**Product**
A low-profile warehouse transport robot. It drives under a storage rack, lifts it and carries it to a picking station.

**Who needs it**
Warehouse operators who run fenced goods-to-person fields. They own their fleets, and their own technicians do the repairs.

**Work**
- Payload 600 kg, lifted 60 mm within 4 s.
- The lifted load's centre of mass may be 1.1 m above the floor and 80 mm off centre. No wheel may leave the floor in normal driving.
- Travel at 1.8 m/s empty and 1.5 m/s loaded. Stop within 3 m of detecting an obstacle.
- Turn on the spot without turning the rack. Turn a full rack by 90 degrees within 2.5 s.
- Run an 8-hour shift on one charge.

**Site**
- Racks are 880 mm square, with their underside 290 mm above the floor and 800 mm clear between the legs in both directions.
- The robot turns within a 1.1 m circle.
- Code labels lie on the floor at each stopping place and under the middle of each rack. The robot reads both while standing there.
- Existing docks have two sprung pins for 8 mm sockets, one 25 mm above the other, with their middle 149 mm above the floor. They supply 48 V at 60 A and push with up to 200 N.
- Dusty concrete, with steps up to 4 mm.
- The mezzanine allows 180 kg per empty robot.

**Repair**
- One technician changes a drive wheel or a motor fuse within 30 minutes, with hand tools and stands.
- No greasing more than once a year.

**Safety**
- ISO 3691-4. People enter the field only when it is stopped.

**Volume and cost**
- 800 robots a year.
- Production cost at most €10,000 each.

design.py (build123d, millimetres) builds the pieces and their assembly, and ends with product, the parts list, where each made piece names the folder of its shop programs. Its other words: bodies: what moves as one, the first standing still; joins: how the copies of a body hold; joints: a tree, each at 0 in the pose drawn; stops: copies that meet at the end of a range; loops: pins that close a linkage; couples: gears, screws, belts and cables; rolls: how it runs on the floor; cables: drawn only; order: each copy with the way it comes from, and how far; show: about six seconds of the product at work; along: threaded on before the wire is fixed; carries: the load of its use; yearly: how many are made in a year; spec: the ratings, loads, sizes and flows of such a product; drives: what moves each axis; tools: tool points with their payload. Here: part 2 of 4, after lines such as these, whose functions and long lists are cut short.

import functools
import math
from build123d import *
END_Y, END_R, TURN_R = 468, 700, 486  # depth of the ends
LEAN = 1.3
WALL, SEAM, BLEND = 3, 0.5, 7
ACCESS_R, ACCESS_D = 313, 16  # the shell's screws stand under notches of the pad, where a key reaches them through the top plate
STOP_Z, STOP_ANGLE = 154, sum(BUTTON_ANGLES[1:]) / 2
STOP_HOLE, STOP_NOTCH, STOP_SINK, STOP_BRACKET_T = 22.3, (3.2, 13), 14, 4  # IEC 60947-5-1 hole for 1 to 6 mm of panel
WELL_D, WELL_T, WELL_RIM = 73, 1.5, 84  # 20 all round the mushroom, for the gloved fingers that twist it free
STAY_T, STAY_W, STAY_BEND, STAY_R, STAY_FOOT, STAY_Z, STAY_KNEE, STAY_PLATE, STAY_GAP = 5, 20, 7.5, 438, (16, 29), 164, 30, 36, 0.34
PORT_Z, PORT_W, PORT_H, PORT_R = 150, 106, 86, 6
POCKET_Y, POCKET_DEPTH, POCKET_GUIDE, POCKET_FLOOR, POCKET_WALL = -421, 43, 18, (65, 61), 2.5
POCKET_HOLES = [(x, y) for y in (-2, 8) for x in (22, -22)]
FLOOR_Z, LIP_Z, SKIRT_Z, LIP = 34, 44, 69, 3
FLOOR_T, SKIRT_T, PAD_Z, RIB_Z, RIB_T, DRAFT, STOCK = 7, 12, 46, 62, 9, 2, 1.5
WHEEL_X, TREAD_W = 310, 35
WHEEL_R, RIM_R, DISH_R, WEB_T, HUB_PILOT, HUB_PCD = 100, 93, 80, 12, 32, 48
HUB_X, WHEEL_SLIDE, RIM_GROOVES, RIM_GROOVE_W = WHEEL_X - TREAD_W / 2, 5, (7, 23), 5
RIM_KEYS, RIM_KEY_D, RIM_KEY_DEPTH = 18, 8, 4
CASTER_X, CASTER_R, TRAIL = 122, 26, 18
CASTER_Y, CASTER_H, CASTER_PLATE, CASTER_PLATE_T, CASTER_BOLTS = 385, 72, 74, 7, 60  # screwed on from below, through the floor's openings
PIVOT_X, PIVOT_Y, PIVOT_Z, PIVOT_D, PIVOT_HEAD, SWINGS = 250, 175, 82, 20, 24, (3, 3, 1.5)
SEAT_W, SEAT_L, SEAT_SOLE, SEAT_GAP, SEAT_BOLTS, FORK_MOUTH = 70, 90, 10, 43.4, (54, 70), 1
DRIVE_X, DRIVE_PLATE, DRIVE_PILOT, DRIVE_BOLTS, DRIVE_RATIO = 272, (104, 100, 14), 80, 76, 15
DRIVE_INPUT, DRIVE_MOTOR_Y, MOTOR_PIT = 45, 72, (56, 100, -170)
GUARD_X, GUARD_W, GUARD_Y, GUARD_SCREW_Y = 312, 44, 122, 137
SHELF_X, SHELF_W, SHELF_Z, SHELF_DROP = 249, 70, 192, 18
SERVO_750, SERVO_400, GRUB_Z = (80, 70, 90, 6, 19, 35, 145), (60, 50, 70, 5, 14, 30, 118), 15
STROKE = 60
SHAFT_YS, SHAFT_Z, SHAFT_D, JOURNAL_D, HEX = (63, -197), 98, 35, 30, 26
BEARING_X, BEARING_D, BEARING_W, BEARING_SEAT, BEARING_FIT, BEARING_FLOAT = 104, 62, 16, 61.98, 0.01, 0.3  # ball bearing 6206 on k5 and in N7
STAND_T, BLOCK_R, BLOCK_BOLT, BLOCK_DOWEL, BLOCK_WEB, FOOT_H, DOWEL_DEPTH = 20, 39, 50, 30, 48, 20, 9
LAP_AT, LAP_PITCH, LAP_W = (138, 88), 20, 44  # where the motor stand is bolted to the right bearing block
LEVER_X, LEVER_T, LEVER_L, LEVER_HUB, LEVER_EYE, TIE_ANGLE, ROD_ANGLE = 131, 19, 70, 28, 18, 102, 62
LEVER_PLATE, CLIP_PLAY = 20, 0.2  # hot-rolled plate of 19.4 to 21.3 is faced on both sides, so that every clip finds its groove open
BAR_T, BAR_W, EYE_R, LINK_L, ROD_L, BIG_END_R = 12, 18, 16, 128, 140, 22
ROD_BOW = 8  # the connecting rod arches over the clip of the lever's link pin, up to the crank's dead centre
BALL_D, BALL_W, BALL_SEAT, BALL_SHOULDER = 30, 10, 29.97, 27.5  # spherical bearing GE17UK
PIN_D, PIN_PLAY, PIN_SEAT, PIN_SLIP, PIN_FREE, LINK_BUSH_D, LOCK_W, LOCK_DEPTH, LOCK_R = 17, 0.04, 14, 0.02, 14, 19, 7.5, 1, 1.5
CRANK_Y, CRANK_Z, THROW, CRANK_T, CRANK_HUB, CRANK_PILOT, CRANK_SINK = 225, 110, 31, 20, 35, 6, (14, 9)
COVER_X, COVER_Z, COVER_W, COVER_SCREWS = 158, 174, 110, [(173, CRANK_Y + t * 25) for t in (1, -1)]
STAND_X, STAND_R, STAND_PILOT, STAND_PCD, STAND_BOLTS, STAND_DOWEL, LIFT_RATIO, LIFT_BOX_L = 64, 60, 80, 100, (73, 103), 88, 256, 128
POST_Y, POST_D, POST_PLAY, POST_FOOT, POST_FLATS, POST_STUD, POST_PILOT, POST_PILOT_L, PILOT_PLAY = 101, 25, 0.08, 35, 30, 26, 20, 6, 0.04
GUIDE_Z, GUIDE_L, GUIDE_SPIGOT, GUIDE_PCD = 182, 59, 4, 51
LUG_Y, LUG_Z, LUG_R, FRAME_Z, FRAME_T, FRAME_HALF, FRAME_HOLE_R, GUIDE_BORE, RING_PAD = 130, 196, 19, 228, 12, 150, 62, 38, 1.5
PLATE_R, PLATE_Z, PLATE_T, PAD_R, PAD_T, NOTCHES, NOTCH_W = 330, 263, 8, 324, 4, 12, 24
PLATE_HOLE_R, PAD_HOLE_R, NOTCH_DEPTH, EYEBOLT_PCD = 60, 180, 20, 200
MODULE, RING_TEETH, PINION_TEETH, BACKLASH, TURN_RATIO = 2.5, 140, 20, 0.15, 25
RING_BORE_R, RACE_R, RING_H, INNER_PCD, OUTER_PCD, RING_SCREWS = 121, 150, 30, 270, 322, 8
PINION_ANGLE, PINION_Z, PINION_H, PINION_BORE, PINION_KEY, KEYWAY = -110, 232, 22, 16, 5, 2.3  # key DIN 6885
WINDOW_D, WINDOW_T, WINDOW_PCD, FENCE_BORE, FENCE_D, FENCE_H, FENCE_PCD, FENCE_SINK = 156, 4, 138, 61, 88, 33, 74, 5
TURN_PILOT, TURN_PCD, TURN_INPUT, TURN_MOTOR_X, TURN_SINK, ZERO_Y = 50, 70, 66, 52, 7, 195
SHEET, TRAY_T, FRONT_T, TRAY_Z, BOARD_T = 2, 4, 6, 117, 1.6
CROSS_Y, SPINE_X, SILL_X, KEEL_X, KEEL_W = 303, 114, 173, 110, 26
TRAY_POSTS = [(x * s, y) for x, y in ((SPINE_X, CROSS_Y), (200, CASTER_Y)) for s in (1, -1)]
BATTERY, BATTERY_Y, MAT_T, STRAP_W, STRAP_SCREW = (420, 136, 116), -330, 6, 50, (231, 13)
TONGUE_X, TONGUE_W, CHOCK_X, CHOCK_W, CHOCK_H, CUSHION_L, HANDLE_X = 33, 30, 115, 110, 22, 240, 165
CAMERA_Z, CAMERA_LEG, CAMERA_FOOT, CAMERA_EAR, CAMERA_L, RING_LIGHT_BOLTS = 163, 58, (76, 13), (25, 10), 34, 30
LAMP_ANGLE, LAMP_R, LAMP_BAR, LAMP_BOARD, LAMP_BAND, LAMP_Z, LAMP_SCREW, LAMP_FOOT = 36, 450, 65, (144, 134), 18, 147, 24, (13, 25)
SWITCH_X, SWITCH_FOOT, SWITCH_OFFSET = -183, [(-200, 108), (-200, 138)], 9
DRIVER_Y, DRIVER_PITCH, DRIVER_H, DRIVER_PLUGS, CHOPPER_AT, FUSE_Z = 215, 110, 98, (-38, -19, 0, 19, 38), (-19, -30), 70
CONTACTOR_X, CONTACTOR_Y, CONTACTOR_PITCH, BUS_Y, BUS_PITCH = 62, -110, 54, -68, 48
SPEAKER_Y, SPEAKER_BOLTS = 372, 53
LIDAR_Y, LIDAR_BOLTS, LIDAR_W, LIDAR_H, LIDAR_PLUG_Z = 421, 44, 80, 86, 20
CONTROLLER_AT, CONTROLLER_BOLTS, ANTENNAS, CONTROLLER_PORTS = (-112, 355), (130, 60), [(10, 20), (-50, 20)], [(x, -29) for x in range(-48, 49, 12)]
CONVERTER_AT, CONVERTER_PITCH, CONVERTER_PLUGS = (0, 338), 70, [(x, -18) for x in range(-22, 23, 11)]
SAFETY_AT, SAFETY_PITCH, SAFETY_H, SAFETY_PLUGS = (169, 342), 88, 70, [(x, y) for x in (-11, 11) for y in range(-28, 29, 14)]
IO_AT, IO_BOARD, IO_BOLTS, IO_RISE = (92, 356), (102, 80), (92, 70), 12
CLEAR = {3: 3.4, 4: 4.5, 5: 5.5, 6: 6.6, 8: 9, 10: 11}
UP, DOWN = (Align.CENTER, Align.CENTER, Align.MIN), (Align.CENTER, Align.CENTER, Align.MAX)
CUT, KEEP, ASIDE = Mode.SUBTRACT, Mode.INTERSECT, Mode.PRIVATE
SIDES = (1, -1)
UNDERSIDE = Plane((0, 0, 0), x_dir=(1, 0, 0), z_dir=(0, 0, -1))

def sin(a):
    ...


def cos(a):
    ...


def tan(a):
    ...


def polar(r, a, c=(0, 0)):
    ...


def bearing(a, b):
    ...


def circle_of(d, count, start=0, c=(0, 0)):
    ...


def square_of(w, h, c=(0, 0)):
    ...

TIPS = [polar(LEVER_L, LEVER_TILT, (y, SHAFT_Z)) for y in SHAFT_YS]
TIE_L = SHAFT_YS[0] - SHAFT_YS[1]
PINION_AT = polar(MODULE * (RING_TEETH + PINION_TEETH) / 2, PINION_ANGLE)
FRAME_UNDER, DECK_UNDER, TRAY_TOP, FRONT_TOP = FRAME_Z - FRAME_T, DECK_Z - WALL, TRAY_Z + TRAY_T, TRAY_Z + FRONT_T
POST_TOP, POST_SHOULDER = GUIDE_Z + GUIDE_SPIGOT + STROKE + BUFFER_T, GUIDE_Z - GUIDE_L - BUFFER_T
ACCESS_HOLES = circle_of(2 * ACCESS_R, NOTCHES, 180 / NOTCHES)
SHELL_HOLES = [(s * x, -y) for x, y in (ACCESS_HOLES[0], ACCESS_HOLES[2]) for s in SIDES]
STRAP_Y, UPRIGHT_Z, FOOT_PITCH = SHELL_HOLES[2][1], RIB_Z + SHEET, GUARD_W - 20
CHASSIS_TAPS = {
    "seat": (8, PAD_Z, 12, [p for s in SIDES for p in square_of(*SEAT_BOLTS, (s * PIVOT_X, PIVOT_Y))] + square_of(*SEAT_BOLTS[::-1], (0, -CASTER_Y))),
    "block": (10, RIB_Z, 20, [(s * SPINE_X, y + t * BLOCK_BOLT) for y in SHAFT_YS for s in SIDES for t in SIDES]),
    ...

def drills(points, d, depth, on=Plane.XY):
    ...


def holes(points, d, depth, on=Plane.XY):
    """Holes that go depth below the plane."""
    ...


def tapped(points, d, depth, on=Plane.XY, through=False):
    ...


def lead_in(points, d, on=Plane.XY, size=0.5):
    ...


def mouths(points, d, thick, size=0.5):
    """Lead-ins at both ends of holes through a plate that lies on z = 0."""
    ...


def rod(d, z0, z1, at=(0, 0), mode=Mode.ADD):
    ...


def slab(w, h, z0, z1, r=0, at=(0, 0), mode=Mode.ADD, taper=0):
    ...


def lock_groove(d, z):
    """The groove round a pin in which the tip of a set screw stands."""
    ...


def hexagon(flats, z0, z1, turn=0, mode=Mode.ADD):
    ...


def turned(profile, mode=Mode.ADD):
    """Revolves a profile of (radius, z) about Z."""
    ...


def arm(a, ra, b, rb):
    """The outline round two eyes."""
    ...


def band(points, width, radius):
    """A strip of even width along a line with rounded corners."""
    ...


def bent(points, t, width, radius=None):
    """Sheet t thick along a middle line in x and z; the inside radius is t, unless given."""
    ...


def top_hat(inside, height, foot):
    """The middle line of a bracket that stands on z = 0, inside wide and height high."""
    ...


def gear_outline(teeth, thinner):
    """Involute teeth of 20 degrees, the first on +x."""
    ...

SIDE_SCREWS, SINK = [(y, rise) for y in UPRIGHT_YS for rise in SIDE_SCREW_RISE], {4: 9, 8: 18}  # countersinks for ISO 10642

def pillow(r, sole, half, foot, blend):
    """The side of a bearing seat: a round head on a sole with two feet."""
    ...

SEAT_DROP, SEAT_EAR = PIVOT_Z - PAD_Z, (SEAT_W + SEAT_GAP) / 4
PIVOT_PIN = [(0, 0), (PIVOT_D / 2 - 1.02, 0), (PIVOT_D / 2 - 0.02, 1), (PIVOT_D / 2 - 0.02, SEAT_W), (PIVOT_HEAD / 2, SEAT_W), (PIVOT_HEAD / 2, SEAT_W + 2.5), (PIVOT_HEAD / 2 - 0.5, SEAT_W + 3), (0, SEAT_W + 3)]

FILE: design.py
def make_pivot_pin():
    with BuildPart() as pin:
        turned(PIVOT_PIN)
        lock_groove(PIVOT_D, SEAT_W / 2 + SEAT_EAR)
    return pin.part


HUB_DISH = [(DISH_R + 5, TREAD_W), (DISH_R - 3, WEB_T)]
HUB_SCREWS, HUB_JACKS = circle_of(HUB_PCD, 6, 30), circle_of(HUB_PCD + 10, 2)


RIM_POCKETS = [Plane((*at, TREAD_W / 2), z_dir=(*at, 0)) for at in circle_of(2 * RIM_R, RIM_KEYS)]


def rim_keys():
    """The tread fills these pockets, which drive it: 95 Nm press each with 1.8 MPa."""
    return [key for on in RIM_POCKETS for key in drills([(0, 0)], RIM_KEY_D, RIM_KEY_DEPTH + 1, on.offset(1))]


def rim_groove(z):
    """It holds the tread sideways."""
    return [(RIM_R - 1, z), (RIM_R + 1, z), (RIM_R + 1, z + RIM_GROOVE_W), (RIM_R - 1, z + RIM_GROOVE_W)]


def make_wheel_hub():
    r = HUB_PILOT / 2
    with BuildPart() as hub:
        turned([(r + 0.5, 0), (RIM_R, 0), (RIM_R, TREAD_W), *HUB_DISH, (r, WEB_T), (r, 0.5)])
        for z in RIM_GROOVES:
            turned(rim_groove(z), CUT)
        add(rim_keys(), mode=CUT)
        holes(HUB_SCREWS, CLEAR[8], WEB_T, Plane.XY.offset(WEB_T))
        tapped(HUB_JACKS, 6, WEB_T, Plane.XY.offset(WEB_T), through=True)
    return hub.part


def make_tread():
    with BuildPart() as tread:
        rod(2 * WHEEL_R, 0, TREAD_W)
        rod(2 * RIM_R, 0, TREAD_W, mode=CUT)
        for z in RIM_GROOVES:
            turned(rim_groove(z))
        add(rim_keys())
    return tread.part


GUARD_LINE = top_hat(2 * GUARD_Y, DECK_UNDER - RIB_Z, GUARD_SCREW_Y + 10)
GUARD_NUTS = [(t * SHELL_HOLES[0][1], GUARD_X - SHELL_HOLES[0][0]) for t in SIDES]
SHELF_END, SHELF_SCREWS, TIE_STATIONS, TIE_SPAN = GUARD_Y + SHEET, (-10, 10), (-90, 0, 90), 60
SHELF_LINE = [(s * (SHELF_END + SHEET / 2), z) for s in (-1, 1) for z in (-SHEET / 2, -SHELF_DROP - 10)[::s]]


def make_wheel_guard():
    with BuildPart() as guard:
        bent(GUARD_LINE, SHEET, GUARD_W)
        holes(square_of(2 * GUARD_SCREW_Y, FOOT_PITCH), CLEAR[6], SHEET, Plane.XY.offset(SHEET))
        holes(GUARD_NUTS, CLINCH[5][0], SHEET, Plane.XY.offset(DECK_UNDER - RIB_Z))
        holes([(y, SHELF_Z - SHELF_DROP - RIB_Z) for y in SHELF_SCREWS], CLINCH[4][0], 2 * SHELF_END, Plane.YZ.offset(SHELF_END))
    return guard.part


def make_wire_guide():
    """The shelf over a rocker to which the harness is tied; its ears reach out to the wheel guard."""
    ear = GUARD_X - SHELF_X
    with BuildPart() as shelf:
        bent(SHELF_LINE, SHEET, SHELF_W)
        for s in SIDES:
            slab(SHEET, ear + 18, -SHELF_DROP - 10, 8 - SHELF_DROP, at=(s * (SHELF_END + SHEET / 2), ear / 2 + 9))
        holes([(x, s * TIE_SPAN / 2) for x in TIE_STATIONS for s in SIDES], 5, SHEET)
        holes([(ear + y, -SHELF_DROP) for y in SHELF_SCREWS], CLEAR[4], 2 * (SHELF_END + SHEET), Plane.YZ.offset(SHELF_END + SHEET))
    return shelf.part


# ---- Lift. Plates lie on z = 0 with their first eye at the origin ----

BLOCK_DROP_Z, STAND_DROP = SHAFT_Z - RIB_Z, CRANK_Z - RIB_Z
BLOCK_SHOULDER, STAND_SOLE = 55, 50
BLOCK_BORES = [(s * TIE_L / 2, 0) for s in SIDES]
BLOCK_SCREWS = [(x + t * BLOCK_BOLT, STAND_T / 2) for x, _ in BLOCK_BORES for t in SIDES]
BLOCK_DOWELS, STAND_DOWELS = [(s * (TIE_L / 2 + BLOCK_DOWEL), STAND_T / 2) for s in SIDES], [(STAND_DOWEL, STAND_T / 2)]
STAND_SCREWS, LAP_SCREWS = [(d, STAND_T / 2) for d in STAND_BOLTS], square_of(LAP_PITCH, LAP_PITCH, LAP_AT)
BLOCK_LAP = [(sum(SHAFT_YS) / 2 - y, z - SHAFT_Z) for y, z in LAP_SCREWS]
STAND_LAP = [(y - CRANK_Y, z - CRANK_Z) for y, z in LAP_SCREWS]


def block_side(stock=0.0):
    """One beam carries both lift shafts and stiffens the chassis under them; its long end takes the motor stand."""
    nose, tail, sole = sum(SHAFT_YS) / 2 - LAP_AT[0] - LAP_W / 2, TIE_L / 2 + BLOCK_BOLT + 10, -BLOCK_DROP_Z - stock
    with BuildSketch() as outline:
        with Locations((nose, sole)):
            Rectangle(tail - nose, BLOCK_WEB + stock, align=Align.MIN)
        with Locations(*BLOCK_BORES):
            Circle(BLOCK_R)
        split(bisect_by=Plane.XZ.offset(-sole), keep=Keep.BOTTOM)
        fillet(outline.vertices().filter_by(lambda v: v.Y > 1), 3)
    return outline.sketch


def make_bearing_block():
    top, sole = Plane.XY.offset(STAND_T), Plane.XZ.offset(BLOCK_DROP_Z)
    with BuildPart() as block:
        extrude(block_side(), amount=STAND_T, dir=(0, 0, 1))
        holes(BLOCK_BORES, BLOCK_SHOULDER, STAND_T, top)
        holes(BLOCK_BORES, BEARING_SEAT, BEARING_W + BEARING_FLOAT, top)
        lead_in(BLOCK_BORES, BEARING_SEAT, top)
        tapped(BLOCK_LAP, 10, STAND_T, top, through=True)
        holes(BLOCK_SCREWS, CLEAR[10], BLOCK_WEB, sole)
        holes(BLOCK_DOWELS, 8, DOWEL_DEPTH, sole)
        lead_in(BLOCK_DOWELS, 8, sole)
    return block.part


def stand_side(stock=0.0):
    """A foot in front, and behind an arm that takes the connecting rod's thrust straight to the bearing block."""
    end = STAND_BOLTS[1] + 10
    with BuildSketch() as outline:
        add(pillow(STAND_R, STAND_DROP + stock, end, FOOT_H + stock, 4))
        with Locations((0, 10 - STAND_DROP)):
            RectangleRounded(2 * STAND_SOLE, 36, 6)
        with Locations((-end, -STAND_DROP)):
            Rectangle(end, BLOCK_WEB, align=Align.MIN)
        fillet(outline.vertices().filter_by(lambda v: v.X < 0 and abs(v.Y + STAND_DROP - BLOCK_WEB) < 0.01), 4)
    return outline.sketch


STAND_HOLES = circle_of(STAND_PCD, 4, 45)


def make_motor_stand():
    with BuildPart() as stand:
        extrude(stand_side(), amount=STAND_T, dir=(0, 0, 1))
        top = Plane.XY.offset(STAND_T)
        holes([(0, 0)], STAND_PILOT, STAND_T, top)
        lead_in([(0, 0)], STAND_PILOT, UNDERSIDE)
        holes(STAND_HOLES + STAND_LAP, CLEAR[10], STAND_T, top)
        sole = Plane.XZ.offset(STAND_DROP)
        holes(STAND_SCREWS, CLEAR[10], FOOT_H, sole)
        holes(STAND_DOWELS, 8, DOWEL_DEPTH, sole)
        lead_in(STAND_DOWELS, 8, sole)
    return stand.part


LAP_T, LAP_HOLES = BEARING_X - STAND_X - STAND_T, square_of(LAP_PITCH, LAP_PITCH)


def make_stand_spacer():
    with BuildPart() as spacer:
        slab(LAP_W, LAP_W, 0, LAP_T, 4)
        holes(LAP_HOLES, CLEAR[10], LAP_T, Plane.XY.offset(LAP_T))
    return spacer.part


SHAFT_END, SHAFT_THREAD = LEVER_X + LEVER_T - 0.5, 22
JOURNAL_R = (JOURNAL_D + BEARING_FIT) / 2
SHAFT_NOSE = (HEX / 2 - 0.5, 1.5)
SHAFT_HALF = [(SHAFT_NOSE[0], SHAFT_END), (JOURNAL_R, SHAFT_END - SHAFT_NOSE[1]), (JOURNAL_R, BEARING_X), (SHAFT_D / 2, BEARING_X)]


def make_lift_shaft():
    with BuildPart() as shaft:
        turned([(0, SHAFT_END), *SHAFT_HALF, (SHAFT_D / 2, 0), (0, 0)])
        with BuildSketch(Plane.XY.offset(LEVER_X - 1)):
            Circle(JOURNAL_D)
            RegularPolygon((HEX - 0.06) / 2, 6, major_radius=False, mode=CUT)
        extrude(amount=LEVER_T + 1, mode=CUT)
        tapped([(0, 0)], 10, SHAFT_THREAD, Plane.XY.offset(SHAFT_END))
        mirror(about=Plane.XY)
    return shaft.part


SPACER_D, SPACER_BORE, SPACER_L = 38, JOURNAL_D + 0.2, LEVER_X - BEARING_X - BEARING_W


def make_spacer():
    with BuildPart() as spacer:
        rod(SPACER_D, 0, SPACER_L)
        rod(SPACER_BORE, 0, SPACER_L, mode=CUT)
    return spacer.part


def lever_eyes(driven):
    return [polar(LEVER_L, a) for a in ((0, ROD_ANGLE, TIE_ANGLE) if driven else (0, TIE_ANGLE))]


def lever_outline(driven):
    eyes = lever_eyes(driven)
    with BuildSketch() as outline:
        for eye in eyes:
            add(arm((0, 0), LEVER_HUB, eye, LEVER_EYE))
        if driven:
            add(arm(eyes[1], LEVER_EYE, eyes[2], LEVER_EYE))
        fillet(outline.vertices().filter_by(lambda v: 0 < bearing((0, 0), (v.X, v.Y)) < ROD_ANGLE and LEVER_HUB + 1 < math.hypot(v.X, v.Y) < LEVER_L - 5), 12)
    return outline.sketch


# Set screws lock the two rod pins: their planes lie on the pins' axes, and look out through the eyes
LEVER_LOCK = Plane((*polar(LEVER_L, ROD_ANGLE), LEVER_T / 2), z_dir=(*polar(1, ROD_ANGLE), 0))
CRANK_LOCK = Plane((-THROW, 0, CRANK_T - LEVER_T / 2), z_dir=(-1, 0, 0))
PIN_MOUTH = 0.3


def lever(driven):
    with BuildPart() as plate:
        extrude(lever_outline(driven), amount=LEVER_T, dir=(0, 0, 1))
        hexagon(HEX, 0, LEVER_T, mode=CUT)
        holes(lever_eyes(driven), PIN_SEAT, LEVER_T, Plane.XY.offset(LEVER_T))
        mouths(lever_eyes(driven), PIN_SEAT, LEVER_T, PIN_MOUTH)
        mouths([(0, 0)], HEX, LEVER_T)
        if driven:
            tapped([(0, 0)], 6, LEVER_EYE, LEVER_LOCK.offset(LEVER_EYE), through=True)
    return plate.part


def make_lift_lever():
    return lever(False)


def make_drive_lever():
    return lever(True)


def bar_outline(length, end=EYE_R, bow=0):
    with BuildSketch() as outline:
        if bow:
            with BuildLine() as middle:
                ThreePointArc((0, 0), (length / 2, bow), (length, 0))
            trace(middle.line, line_width=BAR_W)
        else:
            Rectangle(length, BAR_W, align=(Align.MIN, Align.CENTER))
        Circle(EYE_R)
        with Locations((length, 0)):
            Circle(end)
        fillet(outline.vertices().filter_by(lambda v: 0 < v.X < length), 16)
    return outline.sketch


def bar(length, end=EYE_R, ball=False, bow=0):
    """Bushes and the spherical bearing are pressed in from the top; the bearing stops on a shoulder."""
    top, bushed = Plane.XY.offset(BAR_T), [(0, 0), (length, 0)][:2 - ball]
    with BuildPart() as plate:
        extrude(bar_outline(length, end, bow), amount=BAR_T, dir=(0, 0, 1))
        holes(bushed, LINK_BUSH_D, BAR_T, top)
        lead_in(bushed, LINK_BUSH_D, top)
        if ball:
            holes([(length, 0)], BALL_SHOULDER, BAR_T, top)
            holes([(length, 0)], BALL_SEAT, (BAR_T + BALL_W) / 2, top)
            lead_in([(length, 0)], BALL_SEAT, top)
    return plate.part


def make_lift_link():
    return bar(LINK_L)


def make_tie_rod():
    return bar(TIE_L)


def make_connecting_rod():
    return bar(ROD_L, BIG_END_R, ball=True, bow=ROD_BOW)


FLANGE_TAPS = circle_of(HUB_PCD, 6)
CRANK_SCREWS = [p for p in FLANGE_TAPS if p[0] > 1 - HUB_PCD / 2]


def crank_outline():
    return arm((0, 0), CRANK_HUB, (-THROW, 0), LEVER_EYE)


def make_crank():
    """It sits on the pilot of the reducer's flange, which leaves the rod 27 from that face."""
    top = Plane.XY.offset(CRANK_T)
    with BuildPart() as crank:
        extrude(crank_outline(), amount=CRANK_T, dir=(0, 0, 1))
        holes([(0, 0)], HUB_PILOT, CRANK_PILOT, UNDERSIDE)
        lead_in([(0, 0)], HUB_PILOT, UNDERSIDE)
        holes(CRANK_SCREWS, CLEAR[8], CRANK_T, top)
        holes(CRANK_SCREWS, *CRANK_SINK, top)
        holes([(-THROW, 0)], PIN_SEAT, CRANK_T, top)
        lead_in([(-THROW, 0)], PIN_SEAT, top, PIN_MOUTH)
        tapped([(0, 0)], 6, LEVER_EYE, CRANK_LOCK.offset(LEVER_EYE), through=True)
    return crank.part


COVER_LINE = [(COVER_SCREWS[0][0] + 10, SHEET / 2), (COVER_X + SHEET / 2, SHEET / 2), *[(x, COVER_Z - RIB_Z - SHEET / 2) for x in (COVER_X + SHEET / 2, STAND_X + STAND_T + 3)]]


def make_crank_guard():
    """Keeps hands and the harness off the crank."""
    with BuildPart() as guard:
        bent(COVER_LINE, SHEET, COVER_W)
        holes([(x, y - CRANK_Y) for x, y in COVER_SCREWS], CLEAR[4], SHEET, Plane.XY.offset(SHEET))
    return guard.part


PIN_HEAD, PIN_HEAD_H, CLIP_D, CLIP_T = 21, 3, 12, 1.3  # E-clip DIN 6799, 12
PIN_GRIP, PIN_R, PIN_SEAT_R = PIN_FREE + LEVER_T + CLIP_PLAY, (PIN_D - PIN_PLAY) / 2, (PIN_SEAT - PIN_SLIP) / 2


def pin_profile(length):
    """The head stands on z = 0 and the shank points down: a journal, whose shoulder stops on the lever."""
    shank = [(PIN_SEAT_R - 0.5, -length), (PIN_SEAT_R, 1 - length), (PIN_SEAT_R, -PIN_FREE), (PIN_R - PIN_MOUTH, -PIN_FREE), (PIN_R, 2 * PIN_MOUTH - PIN_FREE), (PIN_R, 0)]
    return [(0, -length), *shank, (PIN_HEAD / 2, 0), (PIN_HEAD / 2, PIN_HEAD_H - 0.5), (PIN_HEAD / 2 - 0.5, PIN_HEAD_H), (0, PIN_HEAD_H)]


LINK_PIN_L, ROD_PIN_L, CLIP_GROOVE = PIN_GRIP + 4, PIN_FREE + LEVER_T - 0.5, 1.35


def make_link_pin():
    with BuildPart() as pin:
        turned(pin_profile(LINK_PIN_L))
        with BuildSketch(Plane.XY.offset(-PIN_GRIP)):
            Circle(PIN_D)
            Circle(CLIP_D / 2, mode=CUT)
        extrude(amount=-CLIP_GROOVE, mode=CUT)
    return pin.part


def make_rod_pin():
    with BuildPart() as pin:
        turned(pin_profile(ROD_PIN_L))
        lock_groove(PIN_SEAT, -PIN_FREE - LEVER_T / 2)
    return pin.part

POST_L, POST_STEP, POST_FLAT_Z, POST_THREAD = POST_TOP - RIB_Z, POST_SHOULDER - RIB_Z, (20, 40), 20
POST_R, SPIGOT_R, POST_RELIEF = (POST_D - POST_PLAY) / 2, (POST_PILOT - PILOT_PLAY) / 2, POST_PILOT_L + 4
POST_SPIGOT = [(SPIGOT_R - 0.5, -POST_PILOT_L), (SPIGOT_R, 0.5 - POST_PILOT_L), (SPIGOT_R, 0), (POST_FOOT / 2, 0)]
POST_PROFILE = [(0, -POST_STUD), (6.5, -POST_STUD), (8, 1.5 - POST_STUD), (8, -POST_RELIEF), (6.5, -POST_RELIEF), (6.5, -POST_PILOT_L), *POST_SPIGOT,
                (POST_FOOT / 2, POST_STEP), (POST_R, POST_STEP), (POST_R, POST_L - 1), (POST_R - 1, POST_L), (0, POST_L)]


def make_guide_post():
    with BuildPart() as post:
        turned(POST_PROFILE)
        for s in SIDES:
            slab(10, POST_FOOT, *POST_FLAT_Z, at=(s * (POST_FLATS / 2 + 5), 0), mode=CUT)
        tapped([(0, 0)], 10, POST_THREAD, Plane.XY.offset(POST_L))
    return post.part


# The lift frame has its origin in the middle of its top face
LUGS = square_of(2 * LEVER_X + LEVER_T, 2 * LUG_Y)
GUIDES = [(0, t * POST_Y) for t in SIDES]
GUIDE_SCREWS = [p for at in GUIDES for p in circle_of(GUIDE_PCD, 4, 45, at)]
INNER_SCREWS, RING_DOWELS = circle_of(INNER_PCD, RING_SCREWS, 22.5), circle_of(INNER_PCD, 2)
TURN_SCREWS, FENCE_SCREWS = circle_of(TURN_PCD, 4, 45, PINION_AT), [polar(FENCE_PCD / 2, PINION_ANGLE + s * 45, PINION_AT) for s in SIDES]
GUIDE_DROP, LUG_DROP, LUG_TIP = FRAME_Z - GUIDE_Z, FRAME_Z - LUG_Z, FRAME_Z - LUG_Z + EYE_R
RING_RIB, HAUNCH, CHEEK_BLEND, CLIP_SEAT, CLIP_SEAT_Z = 30, 85, 14, (20, 52), -19.5
CORNER_RIBS = [(RING_RIB, 102, 50, 8), (18, 149, 56, 25)]  # depth, y at the cheek, angle at the ring and draft: the deep one stops short of the pin's clip, and the other passes over it
TURN_SEAT, ZERO_SEAT, FRAME_CLAMPS = 64, 20, square_of(200, 276)
FRAME_SIDES, LUG_HOLES = [Plane((s * FRAME_HALF, 0, 0), x_dir=(0, s, 0), z_dir=(s, 0, 0)) for s in SIDES], [(t * LUG_Y, -LUG_DROP) for t in SIDES]


def frame_outline():
    with BuildSketch() as outline:
        RectangleRounded(2 * FRAME_HALF + 2 * STOCK + 1, 2 * FRAME_HALF + 6, 4)
        add(arm((PINION_AT[0], -LUG_Y), 42, PINION_AT, 42))
        add(arm((0, LUG_Y), 18, (0, ZERO_Y), 16))
        fillet(outline.vertices().filter_by(lambda v: abs(abs(v.Y) - FRAME_HALF - 3) < 0.01 and abs(v.X) < LEVER_X), 12)
    return outline.sketch


def frame_cheek():
    """The beam along each side, in y and z: it ends in two lugs, and runs into the rib under the ring."""
    with BuildSketch() as outline:
        with BuildLine():
            half = [(LUG_Y - HAUNCH, -RING_RIB), (LUG_Y - 6, -LUG_TIP - 2), (LUG_Y + LUG_R - 1, -LUG_TIP - 2), (LUG_Y + LUG_R + 1, 0)]
            Polyline(*[(-y, z) for y, z in half[::-1]], *half, close=True)
        make_face()
        fillet(outline.vertices().filter_by(lambda v: v.Y < -1), CHEEK_BLEND)
    return outline.sketch


@functools.cache
def frame_casting():
    """Cheeks and corner ribs take the links' thrust to the ring: 600 kg strain them with 30 MPa, and with 65 in a stop with the rack 80 off centre."""
    deck = 2 - FRAME_T
    with BuildPart() as casting:
        extrude(Plane.XY.offset(-RING_PAD) * frame_outline(), amount=-RING_PAD - deck, dir=(0, 0, -1), taper=DRAFT)
        turned([(RING_BORE_R - 1, -RING_PAD), (RING_BORE_R, STOCK), (RACE_R - 2, STOCK), (RACE_R - 1, -RING_PAD)])
        r = INNER_PCD / 2
        turned([(r - 13, deck), (r - 9, deck - 4), (r - 8, -RING_RIB), (r + 8, -RING_RIB), (r + 9, deck - 4), (r + 13, deck)])
        for at in GUIDES:
            with Locations((*at, deck)):
                Cone(32.5, 33.7, GUIDE_DROP + STOCK + deck, align=DOWN)
            slab(58, r - POST_Y, deck, 2 - RING_RIB, at=(0, math.copysign(r + POST_Y - 8, at[1]) / 2), taper=DRAFT)
        slab(TURN_SEAT + 2, TURN_SEAT + 2, deck, -FRAME_T - STOCK, 14, PINION_AT, taper=10)
        with Locations((0, ZERO_Y, deck)):
            Cone(ZERO_SEAT / 2, ZERO_SEAT / 2 + 1, FRAME_T + STOCK + deck, align=DOWN)
        for x, _ in LUGS[::2]:
            with BuildPart():
                extrude(Plane.YZ.offset(x) * frame_cheek(), amount=LEVER_T, both=True)
                slab(LEVER_T + 2 * STOCK + 0.4, 3 * LUG_Y, deck, -LUG_DROP - LUG_R, at=(x, 0), mode=KEEP, taper=1.2)
        for x, y in LUGS:
            for depth, end, angle, lean in CORNER_RIBS:
                corners = [polar(r, 15), (abs(x) + 4, 35), (abs(x) + 4, end), polar(r, angle), polar(r - 2, 35)]
                with BuildSketch(Plane.XY.offset(deck)):
                    Polygon(*[(math.copysign(u, x), math.copysign(v, y)) for u, v in corners[::1 if x * y > 0 else -1]], align=None)
                extrude(amount=depth + deck, dir=(0, 0, -1), taper=lean)
        for at, d in (((0, 0), 2 * FRAME_HOLE_R), *[(at, GUIDE_BORE - 4) for at in GUIDES]):
            with Locations((*at, -RING_PAD)):
                Cone(d / 2 + 1.2, d / 2, GUIDE_DROP + STOCK - RING_PAD, align=DOWN, mode=CUT)
    return casting.part


def make_lift_frame():
    with BuildPart() as frame:
        add(frame_casting())
        slab(2 * FRAME_HALF, 600, -LUG_TIP, 0, mode=KEEP)
        for at in GUIDES:
            rod(70, -60, -GUIDE_DROP, at, CUT)
        slab(TURN_SEAT + 4, TURN_SEAT + 4, -FRAME_T - 3, -FRAME_T, 14, PINION_AT, CUT)
        rod(ZERO_SEAT + 3, -FRAME_T - 3, -FRAME_T, (0, ZERO_Y), CUT)
        for x, y in LUGS:
            with BuildSketch(Plane.XY.offset(CLIP_SEAT_Z)), Locations((x - math.copysign((LEVER_T + CLIP_SEAT[0]) / 2, x), y)):
                SlotOverall(*CLIP_SEAT[::-1], rotation=90)
            extrude(amount=-LUG_TIP, mode=CUT)
        for side in FRAME_SIDES:
            holes(LUG_HOLES, PIN_SEAT, LEVER_T + 1, side)
            lead_in(LUG_HOLES, PIN_SEAT, side, PIN_MOUTH)
        holes(GUIDES, GUIDE_BORE, GUIDE_DROP)
        lead_in(GUIDES, GUIDE_BORE, UNDERSIDE.offset(GUIDE_DROP))
        holes([PINION_AT], TURN_PILOT, FRAME_T)
        lead_in([(PINION_AT[0], -PINION_AT[1])], TURN_PILOT, UNDERSIDE.offset(FRAME_T))
        holes(TURN_SCREWS, CLEAR[5], FRAME_T)
        holes(TURN_SCREWS, 10, TURN_SINK)
        holes([(0, ZERO_Y)], 8.5, FRAME_T)
        holes(FRAME_CLAMPS, CLEAR[6], FRAME_T)
        tapped(INNER_SCREWS, 8, 17)
        tapped(FENCE_SCREWS, 4, FRAME_T, through=True)
        holes(RING_DOWELS, 8, 12)
        lead_in(RING_DOWELS, 8)
        tapped([(x, -y) for x, y in GUIDE_SCREWS], 5, 12, UNDERSIDE.offset(GUIDE_DROP))
    return frame.part


# ---- Turntable ----

OUTER_SCREWS = circle_of(OUTER_PCD, RING_SCREWS, 22.5)


def make_pinion():
    with BuildPart() as pinion:
        extrude(gear_outline(PINION_TEETH, BACKLASH), amount=PINION_H, dir=(0, 0, 1))
        rod(PINION_BORE, 0, PINION_H, mode=CUT)
        slab(PINION_BORE / 2 + KEYWAY, PINION_KEY, 0, PINION_H, at=((PINION_BORE / 2 + KEYWAY) / 2, 0), mode=CUT)
        lead_in([(0, 0)], PINION_BORE, UNDERSIDE)
    return pinion.part


FENCE_HOLES = [polar(FENCE_PCD / 2, s * 45) for s in SIDES]


def fence_outline():
    """Round the pinion, up to 4 from the tips of the ring's teeth; +x points away from the ring."""
    with BuildSketch() as outline:
        Circle(FENCE_D / 2)
        Circle(FENCE_BORE / 2, mode=CUT)
        with Locations((-math.hypot(*PINION_AT), 0)):
            Circle(MODULE * (RING_TEETH + 2) / 2 + 4, mode=CUT)
        fillet(outline.vertices().filter_by(lambda v: abs(v.Y) > 1), 2)
    return outline.sketch


def make_pinion_guard():
    with BuildPart() as guard:
        extrude(fence_outline(), amount=FENCE_H, dir=(0, 0, 1))
        holes(FENCE_HOLES, CLEAR[4], FENCE_H, Plane.XY.offset(FENCE_H))
        holes(FENCE_HOLES, 8, FENCE_SINK, Plane.XY.offset(FENCE_H))
    return guard.part


WINDOW_SCREWS, EYEBOLTS = circle_of(WINDOW_PCD, 4, 45), circle_of(EYEBOLT_PCD, 2)


def make_camera_window():
    with BuildPart() as window:
        rod(WINDOW_D, 0, WINDOW_T)
        holes(WINDOW_SCREWS, 5, WINDOW_T, Plane.XY.offset(WINDOW_T))
    return window.part


def make_top_plate():
    with BuildPart() as plate:
        rod(2 * PLATE_R, -PLATE_T, 0)
        holes([(0, 0)], 2 * PLATE_HOLE_R, PLATE_T)
        holes([(0, ZERO_Y)], 12, PLATE_T)  # the zero mark
        holes(ACCESS_HOLES, ACCESS_D, PLATE_T)
        tapped(WINDOW_SCREWS, 4, PLATE_T, through=True)
        tapped(EYEBOLTS, 8, PLATE_T, through=True)  # for the eyebolts by which it is lifted off
        holes(OUTER_SCREWS, CLEAR[8], PLATE_T)
        lead_in(OUTER_SCREWS, CLEAR[8], size=(SINK[8] - CLEAR[8]) / 2)
    return plate.part


def pad_outline():
    with BuildSketch() as outline:
        Circle(PAD_R)
        Circle(PAD_HOLE_R, mode=CUT)
        with PolarLocations(PAD_R, NOTCHES, 180 / NOTCHES):
            SlotOverall(2 * NOTCH_DEPTH, NOTCH_W, mode=CUT)
    return outline.sketch


def make_top_pad():
    with BuildPart() as pad:
        extrude(pad_outline(), amount=PAD_T, dir=(0, 0, 1))
    return pad.part


# ---- Trays, brackets and boards. Trays lie as they do at the front of the robot ----

CLINCH = {3: (4.2, 6.3, 1.5), 4: (5.4, 7.9, 2), 5: (6.4, 8.7, 2), 6: (8.7, 11, 4)}  # hole, body, height
TRAY_EDGE = (CROSS_Y - 12, CASTER_Y + 13)
STRAP_SCREWS = square_of(2 * STRAP_SCREW[0], 2 * STRAP_SCREW[1], (0, -STRAP_Y))
# Upstands of the battery tray, as x, width, y and height: chocks before and behind the battery, and the tongues of the charging pocket
UPSTANDS = [(CHOCK_X, CHOCK_W, t * (BATTERY[1] / 2 + 0.5 + TRAY_T / 2) - BATTERY_Y, CHOCK_H) for t in SIDES] + [(TONGUE_X, TONGUE_W, -POCKET_Y - TRAY_T / 2, PORT_Z - TRAY_Z + 18)]


def tray_floor():
    with BuildSketch() as outline:
        with Locations((0, -BATTERY_Y)):
            Rectangle(BATTERY[0], BATTERY[1] - 8)
        with Locations((0, -STRAP_Y)):
            Rectangle(2 * STRAP_SCREW[0] + 26, STRAP_W)
        fillet(outline.vertices(), 5)
    return outline.sketch


def make_battery_tray():
    with BuildPart() as tray:
        extrude(tray_floor(), amount=TRAY_T)
        for x, width, y, height in UPSTANDS:
            for s in SIDES:
                extrude(Plane.YZ.offset(s * x) * band([(-BATTERY_Y, TRAY_T / 2), (y, TRAY_T / 2), (y, height)], TRAY_T, 1.5 * TRAY_T), amount=width / 2, both=True)
        top = Plane.XY.offset(TRAY_T)
        holes(TRAY_POSTS, CLEAR[6], TRAY_T, top)
        holes(STRAP_SCREWS, CLINCH[6][0], TRAY_T, top)
        holes([(x, y + PORT_Z - TRAY_Z) for x, y in POCKET_HOLES], CLEAR[3], TRAY_T, Plane.XZ.offset(POCKET_Y + TRAY_T))
    return tray.part


def mat_outline():
    with BuildSketch() as outline:
        with Locations((0, -BATTERY_Y - 8)):
            RectangleRounded(BATTERY[0] - 4, BATTERY[1] - 28, 5)
        with Locations(*TRAY_POSTS[:2]):
            Circle(7, mode=CUT)
    return outline.sketch


def make_battery_mat():
    with BuildPart() as mat:
        extrude(mat_outline(), amount=MAT_T)
    return mat.part


STRAP_H = DECK_UNDER - TRAY_TOP
STRAP_LINE = top_hat(BATTERY[0] + 1, STRAP_H, STRAP_SCREW[0] + 11)
STRAP_NUTS = [(x, 0) for x, y in SHELL_HOLES[2:]]
CUSHION_T = STRAP_H - SHEET - MAT_T - BATTERY[2]


def make_battery_strap():
    with BuildPart() as strap:
        bent(STRAP_LINE, SHEET, STRAP_W)
        holes(square_of(2 * STRAP_SCREW[0], 2 * STRAP_SCREW[1]), CLEAR[6], SHEET, Plane.XY.offset(SHEET))
        holes(STRAP_NUTS, CLINCH[5][0], SHEET, Plane.XY.offset(STRAP_H))
    return strap.part


def cushion_outline():
    with BuildSketch() as outline:
        RectangleRounded(CUSHION_L, STRAP_W - 6, 5)
        with Locations(*STRAP_NUTS):
            Circle(7, mode=CUT)
    return outline.sketch


def make_strap_cushion():
    with BuildPart() as cushion:
        extrude(cushion_outline(), amount=CUSHION_T + 1)  # the strap springs by 1, and presses the battery down
    return cushion.part


SHELL_POSTS = [(-x, -y) for x, y in SHELL_HOLES[2:]]
CONTROLLER_SCREWS = square_of(*CONTROLLER_BOLTS, CONTROLLER_AT)
CONVERTER_SCREWS = [(CONVERTER_AT[0], CONVERTER_AT[1] + t * CONVERTER_PITCH / 2) for t in SIDES]
SAFETY_SCREWS = [(SAFETY_AT[0], SAFETY_AT[1] + t * SAFETY_PITCH / 2) for t in SIDES]
UNIT_SCREWS = CONTROLLER_SCREWS + CONVERTER_SCREWS + SAFETY_SCREWS
IO_SCREWS, LIDAR_SCREWS = square_of(*IO_BOLTS, IO_AT), square_of(LIDAR_BOLTS, LIDAR_BOLTS, (0, LIDAR_Y))
FRONT_TRAY_TAPS = [(4, UNIT_SCREWS), (5, SHELL_POSTS)]
FRONT_TRAY_HOLES = [(CLINCH[3][0], IO_SCREWS), (CLEAR[4], LIDAR_SCREWS)]


def front_tray_outline():
    with BuildSketch() as outline:
        with Locations((0, sum(TRAY_EDGE) / 2 + 1.5)):
            Rectangle(2 * TRAY_POSTS[2][0] + 24, TRAY_EDGE[1] - TRAY_EDGE[0] + 3)
        with Locations((0, LIDAR_Y)):
            Rectangle(64, 64)
        fillet(outline.vertices(), 6)
        with Locations(*TRAY_POSTS):
            Circle(CLEAR[6] / 2, mode=CUT)
    return outline.sketch


def make_front_tray():
    with BuildPart() as tray:
        extrude(front_tray_outline(), amount=FRONT_T)
        for d, places in FRONT_TRAY_HOLES:
            holes(places, d, FRONT_T, Plane.XY.offset(FRONT_T))
        for d, places in FRONT_TRAY_TAPS:
            tapped(places, d, FRONT_T, Plane.XY.offset(FRONT_T), through=True)
    return tray.part


CAMERA_LINE, CAMERA_BRACKET_W = top_hat(2 * CAMERA_LEG, CAMERA_Z + SHEET - RIB_Z, CAMERA_FOOT[0] + 8), 42


def make_camera_bracket():
    with BuildPart() as bracket:
        bent(CAMERA_LINE, SHEET, CAMERA_BRACKET_W)
        holes(CHASSIS_TAPS["camera"][3], CLEAR[4], SHEET, Plane.XY.offset(SHEET))
        holes(square_of(2 * CAMERA_EAR[0], 2 * CAMERA_EAR[1]), CLEAR[4], SHEET, Plane.XY.offset(CAMERA_Z + SHEET - RIB_Z))
    return bracket.part


def angle_line(foot, height):
    """The middle line of an angle bracket: its upright stands from x = 0 to SHEET, its foot points to -x."""
    return [(-foot, SHEET / 2), (SHEET / 2, SHEET / 2), (SHEET / 2, height)]


LAMP_LINE, LAMP_BRACKET_W, LAMP_STANDOFF = angle_line(LAMP_FOOT[1] + 7, LAMP_Z - RIB_Z + LAMP_SCREW + 7), 18, 8


def make_lamp_bracket():
    with BuildPart() as bracket:
        bent(LAMP_LINE, SHEET, LAMP_BRACKET_W)
        holes([(-d, 0) for d in LAMP_FOOT], CLEAR[4], SHEET, Plane.XY.offset(SHEET))
        holes([(0, LAMP_Z - RIB_Z + t * LAMP_SCREW) for t in SIDES], CLINCH[3][0], SHEET, Plane.YZ.offset(SHEET))
        holes([(0, LAMP_Z - RIB_Z)], 10, SHEET, Plane.YZ.offset(SHEET))  # for the board's plug
    return bracket.part


# A stay stands behind three corners of the end panels, and the stop button's bracket behind the fourth. Their x runs out from the middle of the robot
STAY_DEPTH, STOP_DEPTH, STAY_HOLES = WALL + STAY_GAP, STOP_SINK + WELL_T, [(STAY_R - d, 0) for d in STAY_FOOT]


def corner_face(z):
    return Plane((TURN_R - (z - SKIRT_Z) * tan(LEAN), 0, z - RIB_Z), x_dir=(0, 1, 0), z_dir=(cos(LEAN), 0, sin(LEAN)))


def stay_line(depth, t, z):
    """The middle line of a stay t thick, whose head lies depth under the outside of the panel at the height z."""
    knee = ((depth + t / 2) * sin(LEAN) - STAY_KNEE) / cos(LEAN)
    head = [tuple(corner_face(z).from_local_coords((0, up, -depth - t / 2)))[::2] for up in (knee, 0)]
    return [(STAY_R - STAY_FOOT[1] - 7, t / 2), (STAY_R, t / 2), (STAY_R, z - STAY_KNEE - RIB_Z), *head]


def stay_blank(depth, t, z, width, keyed=False):
    with BuildPart() as stay:
        bent(stay_line(depth, t, z), t, width, STAY_BEND)
        with BuildSketch(corner_face(z).offset(-depth)):
            RectangleRounded(STAY_PLATE, STAY_PLATE, 6)
        extrude(amount=-t)
        if keyed:
            with BuildSketch(corner_face(z).offset(-depth)):
                Circle(STOP_HOLE / 2)
                Rectangle(*STOP_NOTCH, align=(Align.CENTER, Align.MIN))
            extrude(amount=-t, mode=CUT)
    return stay.part


PANEL_STAY, STOP_BRACKET = (STAY_DEPTH, STAY_T, STAY_Z, STAY_W), (STOP_DEPTH, STOP_BRACKET_T, STOP_Z, STAY_PLATE, True)


def stay(sizes):
    with BuildPart() as bracket:
        add(stay_blank(*sizes))
        holes(STAY_HOLES, CLEAR[6], sizes[1], Plane.XY.offset(sizes[1]))
    return bracket.part


def make_panel_stay():
    return stay(PANEL_STAY)


def make_stop_bracket():
    return stay(STOP_BRACKET)


SWITCH_Y = sum(y for x, y in SWITCH_FOOT) / 2
SWITCH_EYES = [(round(TIPS[0][0]) - SWITCH_OFFSET - SWITCH_Y, round(TIPS[0][1]) - PAD_Z + rise) for rise in (0, STROKE)]
SWITCH_LINE, SWITCH_BRACKET_W = angle_line(SWITCH_X - SWITCH_FOOT[0][0] + 6, SWITCH_EYES[1][1] + 12), 44


def make_switch_bracket():
    with BuildPart() as bracket:
        bent(SWITCH_LINE, SHEET, SWITCH_BRACKET_W)
        holes([(x - SWITCH_X + SHEET, y - SWITCH_Y) for x, y in SWITCH_FOOT], CLEAR[4], SHEET, Plane.XY.offset(SHEET))
        holes(SWITCH_EYES, 8.5, SHEET, Plane.YZ.offset(SHEET))
    return bracket.part


LAMP_HOLES = [(0, t * LAMP_SCREW) for t in SIDES]
RING_LIGHT, RING_PLUG = (70, 24), 29
LAMP_EDGE = [(x, t * y) for t in SIDES for x, y in ((-LAMP_BAND / 2, LAMP_BOARD[1] / 2 - LAMP_BAND), (LAMP_BAND / 2 - LAMP_BOARD[0], LAMP_BOARD[1] / 2 - LAMP_BAND), (LAMP_BAND / 2 - LAMP_BOARD[0], LAMP_BOARD[1] / 2), (LAMP_BAND / 2, LAMP_BOARD[1] / 2))[::t]]


def lamp_board_outline():
    with BuildSketch() as outline:
        Polygon(*LAMP_EDGE, align=None)
        fillet(outline.vertices(), 4)
    return outline.sketch


def make_lamp_board():
    with BuildPart() as board:
        extrude(lamp_board_outline(), amount=BOARD_T, dir=(0, 0, 1))
        holes(LAMP_HOLES, 3.2, BOARD_T, Plane.XY.offset(BOARD_T))
    return board.part


def make_ring_light():
    with BuildPart() as board:
        rod(RING_LIGHT[0], 0, BOARD_T)
        rod(RING_LIGHT[1], 0, BOARD_T, mode=CUT)
        holes(square_of(RING_LIGHT_BOLTS, RING_LIGHT_BOLTS), 3.2, BOARD_T, Plane.XY.offset(BOARD_T))
    return board.part


def make_io_board():
    with BuildPart() as board:
        slab(*IO_BOARD, 0, BOARD_T)
        holes(square_of(*IO_BOLTS), 3.2, BOARD_T, Plane.XY.offset(BOARD_T))
    return board.part


# ---- Bought units ----

def make_servo(size):
    """Flange on z = 0, shaft up; the encoder and the brake under the end cap, sockets toward +y."""
    side, pilot, pcd, bolt, shaft, _, length = size
    with BuildPart() as motor:
        slab(side, side, -8, 0, 4)
        holes(circle_of(pcd, 4, 45), CLEAR[bolt], 8)
        with BuildSketch(Plane.XY.offset(-8)) as body:
            Rectangle(side, side)
            chamfer(body.vertices(), side / 4 + 4)
        extrude(amount=33 - length)
        rod(side - 12, -length, 25 - length)
        rod(pilot, 0, 3)
        slab(22, 14, 30 - length, 52 - length, 2, (0, side / 2 + 5))
        slab(18, 14, 4 - length, 22 - length, 2, (0, side / 2 - 1))
        rod(shaft + 0.2, 10 - length, 3, mode=CUT)
    return motor.part


def make_servo_shaft(size):
    shaft, reach, length = size[4:]
    with BuildPart() as rotor:
        rod(shaft, 10.2 - length, reach)
        slab(6, 5, 8, reach - 2, at=(shaft / 2 - 1, 0))
    return rotor.part


def motor_seat(size, depth, on, across):
    """The face of a reducer that takes a servo, with the room for its input and a hole across it for the key."""
    with Locations(on):
        Box(size[0], size[0], 10, align=DOWN)
    holes([(0, 0)], size[1], 3.5, on)
    holes([(0, 0)], size[4] + 14.2, depth, on)
    holes(circle_of(size[2], 4, 45), size[3], 10, on)
    holes([(0, 0)], 8, 120, Plane(on.offset(-GRUB_Z).origin, z_dir=across).offset(60))


def grub_seat(size):
    """Where the set screw enters a reducer's input, on the side of the servo's sockets."""
    return Plane((0, 0, GRUB_Z), z_dir=(0, 1, 0)).offset(size[4] / 2 + 6)


def make_reducer_input(size, depth):
    """In the servo's own coordinates."""
    with BuildPart() as sleeve:
        rod(size[4] + 14, 3.7, depth)
        rod(size[4], 0, size[5] + 0.5, mode=CUT)
        slab(6.2, 5, 0, size[5], at=(size[4] / 2 - 1, 0), mode=CUT)
        holes([(0, 0)], 6, 9, grub_seat(size).offset(1))
    return sleeve.part


DRIVE_SEAT = Plane((0, -DRIVE_MOTOR_Y, -DRIVE_INPUT), x_dir=(1, 0, 0), z_dir=(0, -1, 0))
LIFT_SEAT = Plane((0, 0, -LIFT_BOX_L), x_dir=(1, 0, 0), z_dir=(0, 0, -1))
TURN_SEAT_FACE = Plane((TURN_MOTOR_X, 0, -TURN_INPUT), x_dir=(0, 1, 0), z_dir=(1, 0, 0))
DRIVE_SLEEVE, LIFT_SLEEVE, TURN_SLEEVE = DRIVE_MOTOR_Y - 21, 60, TURN_MOTOR_X - 11


def make_drive_reducer():
    with BuildPart() as case:
        slab(96, 96, -12, 0, 9)
        holes(square_of(DRIVE_BOLTS, DRIVE_BOLTS), CLEAR[8], 12)
        turned([(0, -90), (38, -90), (44, -84), (44, 0), (DRIVE_PILOT / 2, 0), (DRIVE_PILOT / 2, 11), (DRIVE_PILOT / 2 - 1, 12), (0, 12)])
        with Locations(DRIVE_SEAT):
            Cylinder(29, DRIVE_MOTOR_Y, align=DOWN)
        motor_seat(SERVO_750, DRIVE_MOTOR_Y, DRIVE_SEAT, (1, 0, 0))
        rod(40.2, -80, 12, mode=CUT)
        rod(66.2, 0, 12, mode=CUT)
    return case.part


def output_flange(root, face, screws):
    """The output of a reducer: a shaft from root, and a flange with a pilot and tapped holes."""
    with BuildPart() as flange:
        turned([(0, root), (20, root), (20, 0.2), (33, 0.2), (33, face), (HUB_PILOT / 2, face), (HUB_PILOT / 2, face + 4), (HUB_PILOT / 2 - 0.5, face + 4.5), (0, face + 4.5)])
        holes(screws, 8, 16, Plane.XY.offset(face))
    return flange.part


def make_drive_output():
    return output_flange(-79.8, HUB_X - DRIVE_X, HUB_SCREWS)


CRANK_X = LEVER_X - 1 - BAR_T - 1 - CRANK_T


def make_lift_reducer():
    with BuildPart() as case:
        turned([(0, 10 - LIFT_BOX_L), (40, 10 - LIFT_BOX_L), (57.5, 24 - LIFT_BOX_L), (57.5, 0), (STAND_PILOT / 2, 0), (STAND_PILOT / 2, STAND_T - 1), (STAND_PILOT / 2 - 1, STAND_T), (0, STAND_T)])
        holes(STAND_HOLES, 10, 18)
        motor_seat(SERVO_750, LIFT_SLEEVE + 6, LIFT_SEAT, (0, 1, 0))
        rod(40.2, LIFT_SLEEVE + 0.2 - LIFT_BOX_L, 0, mode=CUT)
        rod(66.2, 0, STAND_T, mode=CUT)
    return case.part


def make_lift_output():
    return output_flange(LIFT_SLEEVE + 0.4 - LIFT_BOX_L, CRANK_X - STAND_X, FLANGE_TAPS)


def make_turn_reducer():
    with BuildPart() as case:
        slab(62, 62, -10, 0, 6)
        holes(circle_of(TURN_PCD, 4, 45), 5, 10)
        rod(60, -TURN_INPUT, 0)
        rod(TURN_PILOT, 0, 5)
        slab(61, 61, -TURN_INPUT - 30, -TURN_INPUT + 30, 6)
        with Locations(TURN_SEAT_FACE):
            Cylinder(24, TURN_MOTOR_X, align=DOWN)
        motor_seat(SERVO_400, TURN_MOTOR_X, TURN_SEAT_FACE, (0, 1, 0))
        rod(20.2, -TURN_INPUT - 20, 5, mode=CUT)
    return case.part


PINION_STEP = PINION_Z - FRAME_UNDER


def make_turn_output():
    with BuildPart() as shaft:
        rod(20, -TURN_INPUT - 19.8, PINION_STEP)
        rod(PINION_BORE, PINION_STEP, PINION_STEP + PINION_H - 0.5)
        slab(6, PINION_KEY, PINION_STEP + 1, PINION_STEP + PINION_H - 2, at=(PINION_BORE / 2 + KEYWAY - 3.3, 0))
        holes([(0, 0)], 5, 13, Plane.XY.offset(PINION_STEP + PINION_H - 0.5))
    return shaft.part


RING_RISE, RING_SINK = PLATE_Z - FRAME_Z - RING_H, 9


def make_slewing_inner():
    with BuildPart() as ring:
        turned([(RING_BORE_R, 0), (RACE_R - 1, 0), (RACE_R - 1, 12), (RACE_R + 4.5, 17.5), (RACE_R - 1, 23), (RACE_R - 1, RING_H), (RING_BORE_R, RING_H)])
        holes(INNER_SCREWS, CLEAR[8], RING_H, Plane.XY.offset(RING_H))
        holes(INNER_SCREWS, 15, RING_SINK, Plane.XY.offset(RING_H))
        holes(RING_DOWELS, 8, 10, Plane.XY.offset(10))
    return ring.part


def make_slewing_outer():
    top = RING_RISE + RING_H
    with BuildPart() as ring:
        extrude(Plane.XY.offset(RING_RISE) * gear_outline(RING_TEETH, 0), amount=PINION_H, dir=(0, 0, 1))
        rod(OUTER_PCD + 18, RING_RISE, top)
        turned([(0, 0), (RACE_R - 0.9, 0), (RACE_R - 0.9, 11.95), (RACE_R + 4.65, 17.5), (RACE_R - 0.9, 23.05), (RACE_R - 0.9, top), (0, top)], CUT)
        holes(OUTER_SCREWS, 8, 16, Plane.XY.offset(top))
    return ring.part


def make_caster_plate():
    with BuildPart() as plate:
        slab(CASTER_PLATE, CASTER_PLATE, CASTER_H - CASTER_PLATE_T, CASTER_H, 6)
        holes(square_of(CASTER_BOLTS, CASTER_BOLTS), CLEAR[6], CASTER_PLATE_T, Plane.XY.offset(CASTER_H))
        turned([(0, CASTER_H), (0, 57.1), (20, 57.1), (22, 60), (20, 63), (20, CASTER_H)])
    return plate.part


def make_caster_fork():
    """The wheels trail toward -x."""
    with BuildPart() as fork:
        rod(54, 54, CASTER_H - CASTER_PLATE_T - 0.2)
        turned([(0, CASTER_H), (0, 57), (20.1, 57), (22.15, 60), (20.1, 63), (20.1, CASTER_H)], CUT)
        with BuildSketch(Plane.XZ):
            Polygon((-26, 55), (-32, CASTER_R), (-22, 12), (5, 12), (8, 28), (8, 55), align=None)
            with Locations((-TRAIL, CASTER_R)):
                Circle(6.05, mode=CUT)
        extrude(amount=6, both=True)
    return fork.part


def make_caster_wheels():
    with BuildPart() as pair:
        rod(2 * CASTER_R, 6.2, 24)
        fillet(pair.edges().filter_by(GeomType.CIRCLE), 3.5)
        rod(12, 0, 7)
        mirror(about=Plane.XY)
    return pair.part


def make_tube(outside, inside, height):
    with BuildPart() as tube:
        rod(outside, 0, height)
        rod(inside, 0, height, mode=CUT)
    return tube.part


def make_bush(bore, outside, length, flange, thick):
    """The flange stands on z = 0 and the body points down; it is sold 0.04 over its seat."""
    with BuildPart() as bush:
        r = outside / 2 + 0.02
        turned([(0, thick), (flange / 2, thick), (flange / 2, 0), (r, 0), (r, thick - length + 0.8), (r - 0.3, thick - length), (0, thick - length)])
        rod(bore + 0.02, -length, thick, mode=CUT)
    return bush.part


def make_guide_bush():
    """Its spigot centres it in the lift frame."""
    r = GUIDE_BORE / 2 - 0.01
    with BuildPart() as bush:
        rod(62, -8, 0)
        rod(40, -GUIDE_L, 0)
        turned([(0, 0), (r, 0), (r, GUIDE_SPIGOT - 0.5), (r - 0.5, GUIDE_SPIGOT), (0, GUIDE_SPIGOT)])
        rod(POST_D + 0.02, -GUIDE_L, GUIDE_SPIGOT, mode=CUT)
        lead_in([(0, 0)], POST_D + 0.02, UNDERSIDE.offset(GUIDE_L), 1)
        holes(circle_of(GUIDE_PCD, 4, 45), CLEAR[5], 8)
    return bush.part

def make_ball_joint(outer):
    """Spherical plain bearing GE17UK, about its middle."""
    with BuildPart() as ring:
        if outer:
            Cylinder(BALL_D / 2, BALL_W)
            Sphere(12.53, mode=CUT)
        else:
            Sphere(12.5)
            Cylinder(BALL_D / 2, PIN_FREE, mode=KEEP)
            Cylinder(PIN_D / 2, PIN_FREE, mode=CUT)
    return ring.part


def make_battery():
    """A handle bridges a well near each end of its lid."""
    top = BATTERY[2]
    with BuildPart() as pack:
        slab(BATTERY[0], BATTERY[1], 0, top, 8)
        chamfer(pack.edges().group_by(Axis.Z)[-1], 3)
        slab(34, 36, 60, 90, 2, (-BATTERY[0] / 2 - 15, -36))
        for s in SIDES:
            slab(66, 110, top - 36, top, 8, (s * HANDLE_X, 0), CUT)
            with Locations((s * HANDLE_X, 0, top - 7)):
                Cylinder(6, 112, rotation=(90, 0, 0))
    return pack.part


def make_driver():
    """Its blade fuse stands out toward the side cover."""
    with BuildPart() as driver:
        slab(34, DRIVER_PITCH + 12, 0, 3, 3)
        holes([(0, t * DRIVER_PITCH / 2) for t in SIDES], CLEAR[4], 3, Plane.XY.offset(3))
        slab(34, DRIVER_PITCH - 14, 3, DRIVER_H - 10, 2)
        for k in range(-3, 4):
            slab(8, 6, 8, DRIVER_H, at=(14, 12 * k), mode=CUT)
        for y in DRIVER_PLUGS:
            slab(20, 16, 3, DRIVER_H, 1, (-5, y))
        slab(8, 14, 10, 22, 1, CHOPPER_AT)
        slab(9, 30, FUSE_Z - 6, FUSE_Z + 6, at=(13.5, 0))
        slab(10, 19, FUSE_Z - 2.5, FUSE_Z + 2.5, 1, (22, 0))
    return driver.part


def make_contactor():
    with BuildPart() as contactor:
        slab(26, CONTACTOR_PITCH + 12, 0, 4, 6)
        holes([(0, t * CONTACTOR_PITCH / 2) for t in SIDES], CLEAR[4], 4, Plane.XY.offset(4))
        rod(40, 0, 50)
        for t in SIDES:
            rod(8, 50, 58, (0, t * 10))
    return contactor.part


def make_bus_block():
    with BuildPart() as block:
        slab(BUS_PITCH + 12, 22, 0, 4, 2)
        holes([(s * BUS_PITCH / 2, 0) for s in SIDES], CLEAR[4], 4, Plane.XY.offset(4))
        slab(BUS_PITCH - 12, 22, 4, 34, 2)
    return block.part


def make_resistor(pitch, width, height):
    """In a finned aluminium case, screwed to the chassis for cooling."""
    with BuildPart() as resistor:
        slab(pitch + 12, width, 0, 3, 2)
        holes([(s * pitch / 2, 0) for s in SIDES], CLEAR[4], 3, Plane.XY.offset(3))
        slab(pitch - 12, width, 3, height, 1)
        for t in SIDES:
            slab(pitch, 2, height - 3, height, at=(0, t * width / 4), mode=CUT)
    return resistor.part


def make_speaker():
    with BuildPart() as speaker:
        slab(66, 66, 0, 3, 6)
        holes(square_of(SPEAKER_BOLTS, SPEAKER_BOLTS), CLEAR[4], 3, Plane.XY.offset(3))
        turned([(0, 12), (28, 0), (30, 3), (19, 16), (19, 30), (0, 30)])
        turned([(0, 0), (27, 0), (0, 11.5)], CUT)
    return speaker.part


def make_lidar():
    with BuildPart() as lidar:
        slab(LIDAR_W, LIDAR_W, 0, 48, 14)
        turned([(0, 48), (31, 48), (35, LIDAR_H - 8), (35, LIDAR_H - 4), (31, LIDAR_H), (0, LIDAR_H)])
        slab(LIDAR_W + 8, 14, LIDAR_PLUG_Z - 7, LIDAR_PLUG_Z + 7, 1, (0, -12))
        holes(square_of(LIDAR_BOLTS, LIDAR_BOLTS), 4, 8, Plane.XY.offset(8))
    return lidar.part


def end_plugs(*plugs):
    for x, y, z in plugs:
        slab(14, 8, z - 6, z + 6, 1, (x, y - math.copysign(4, y)))
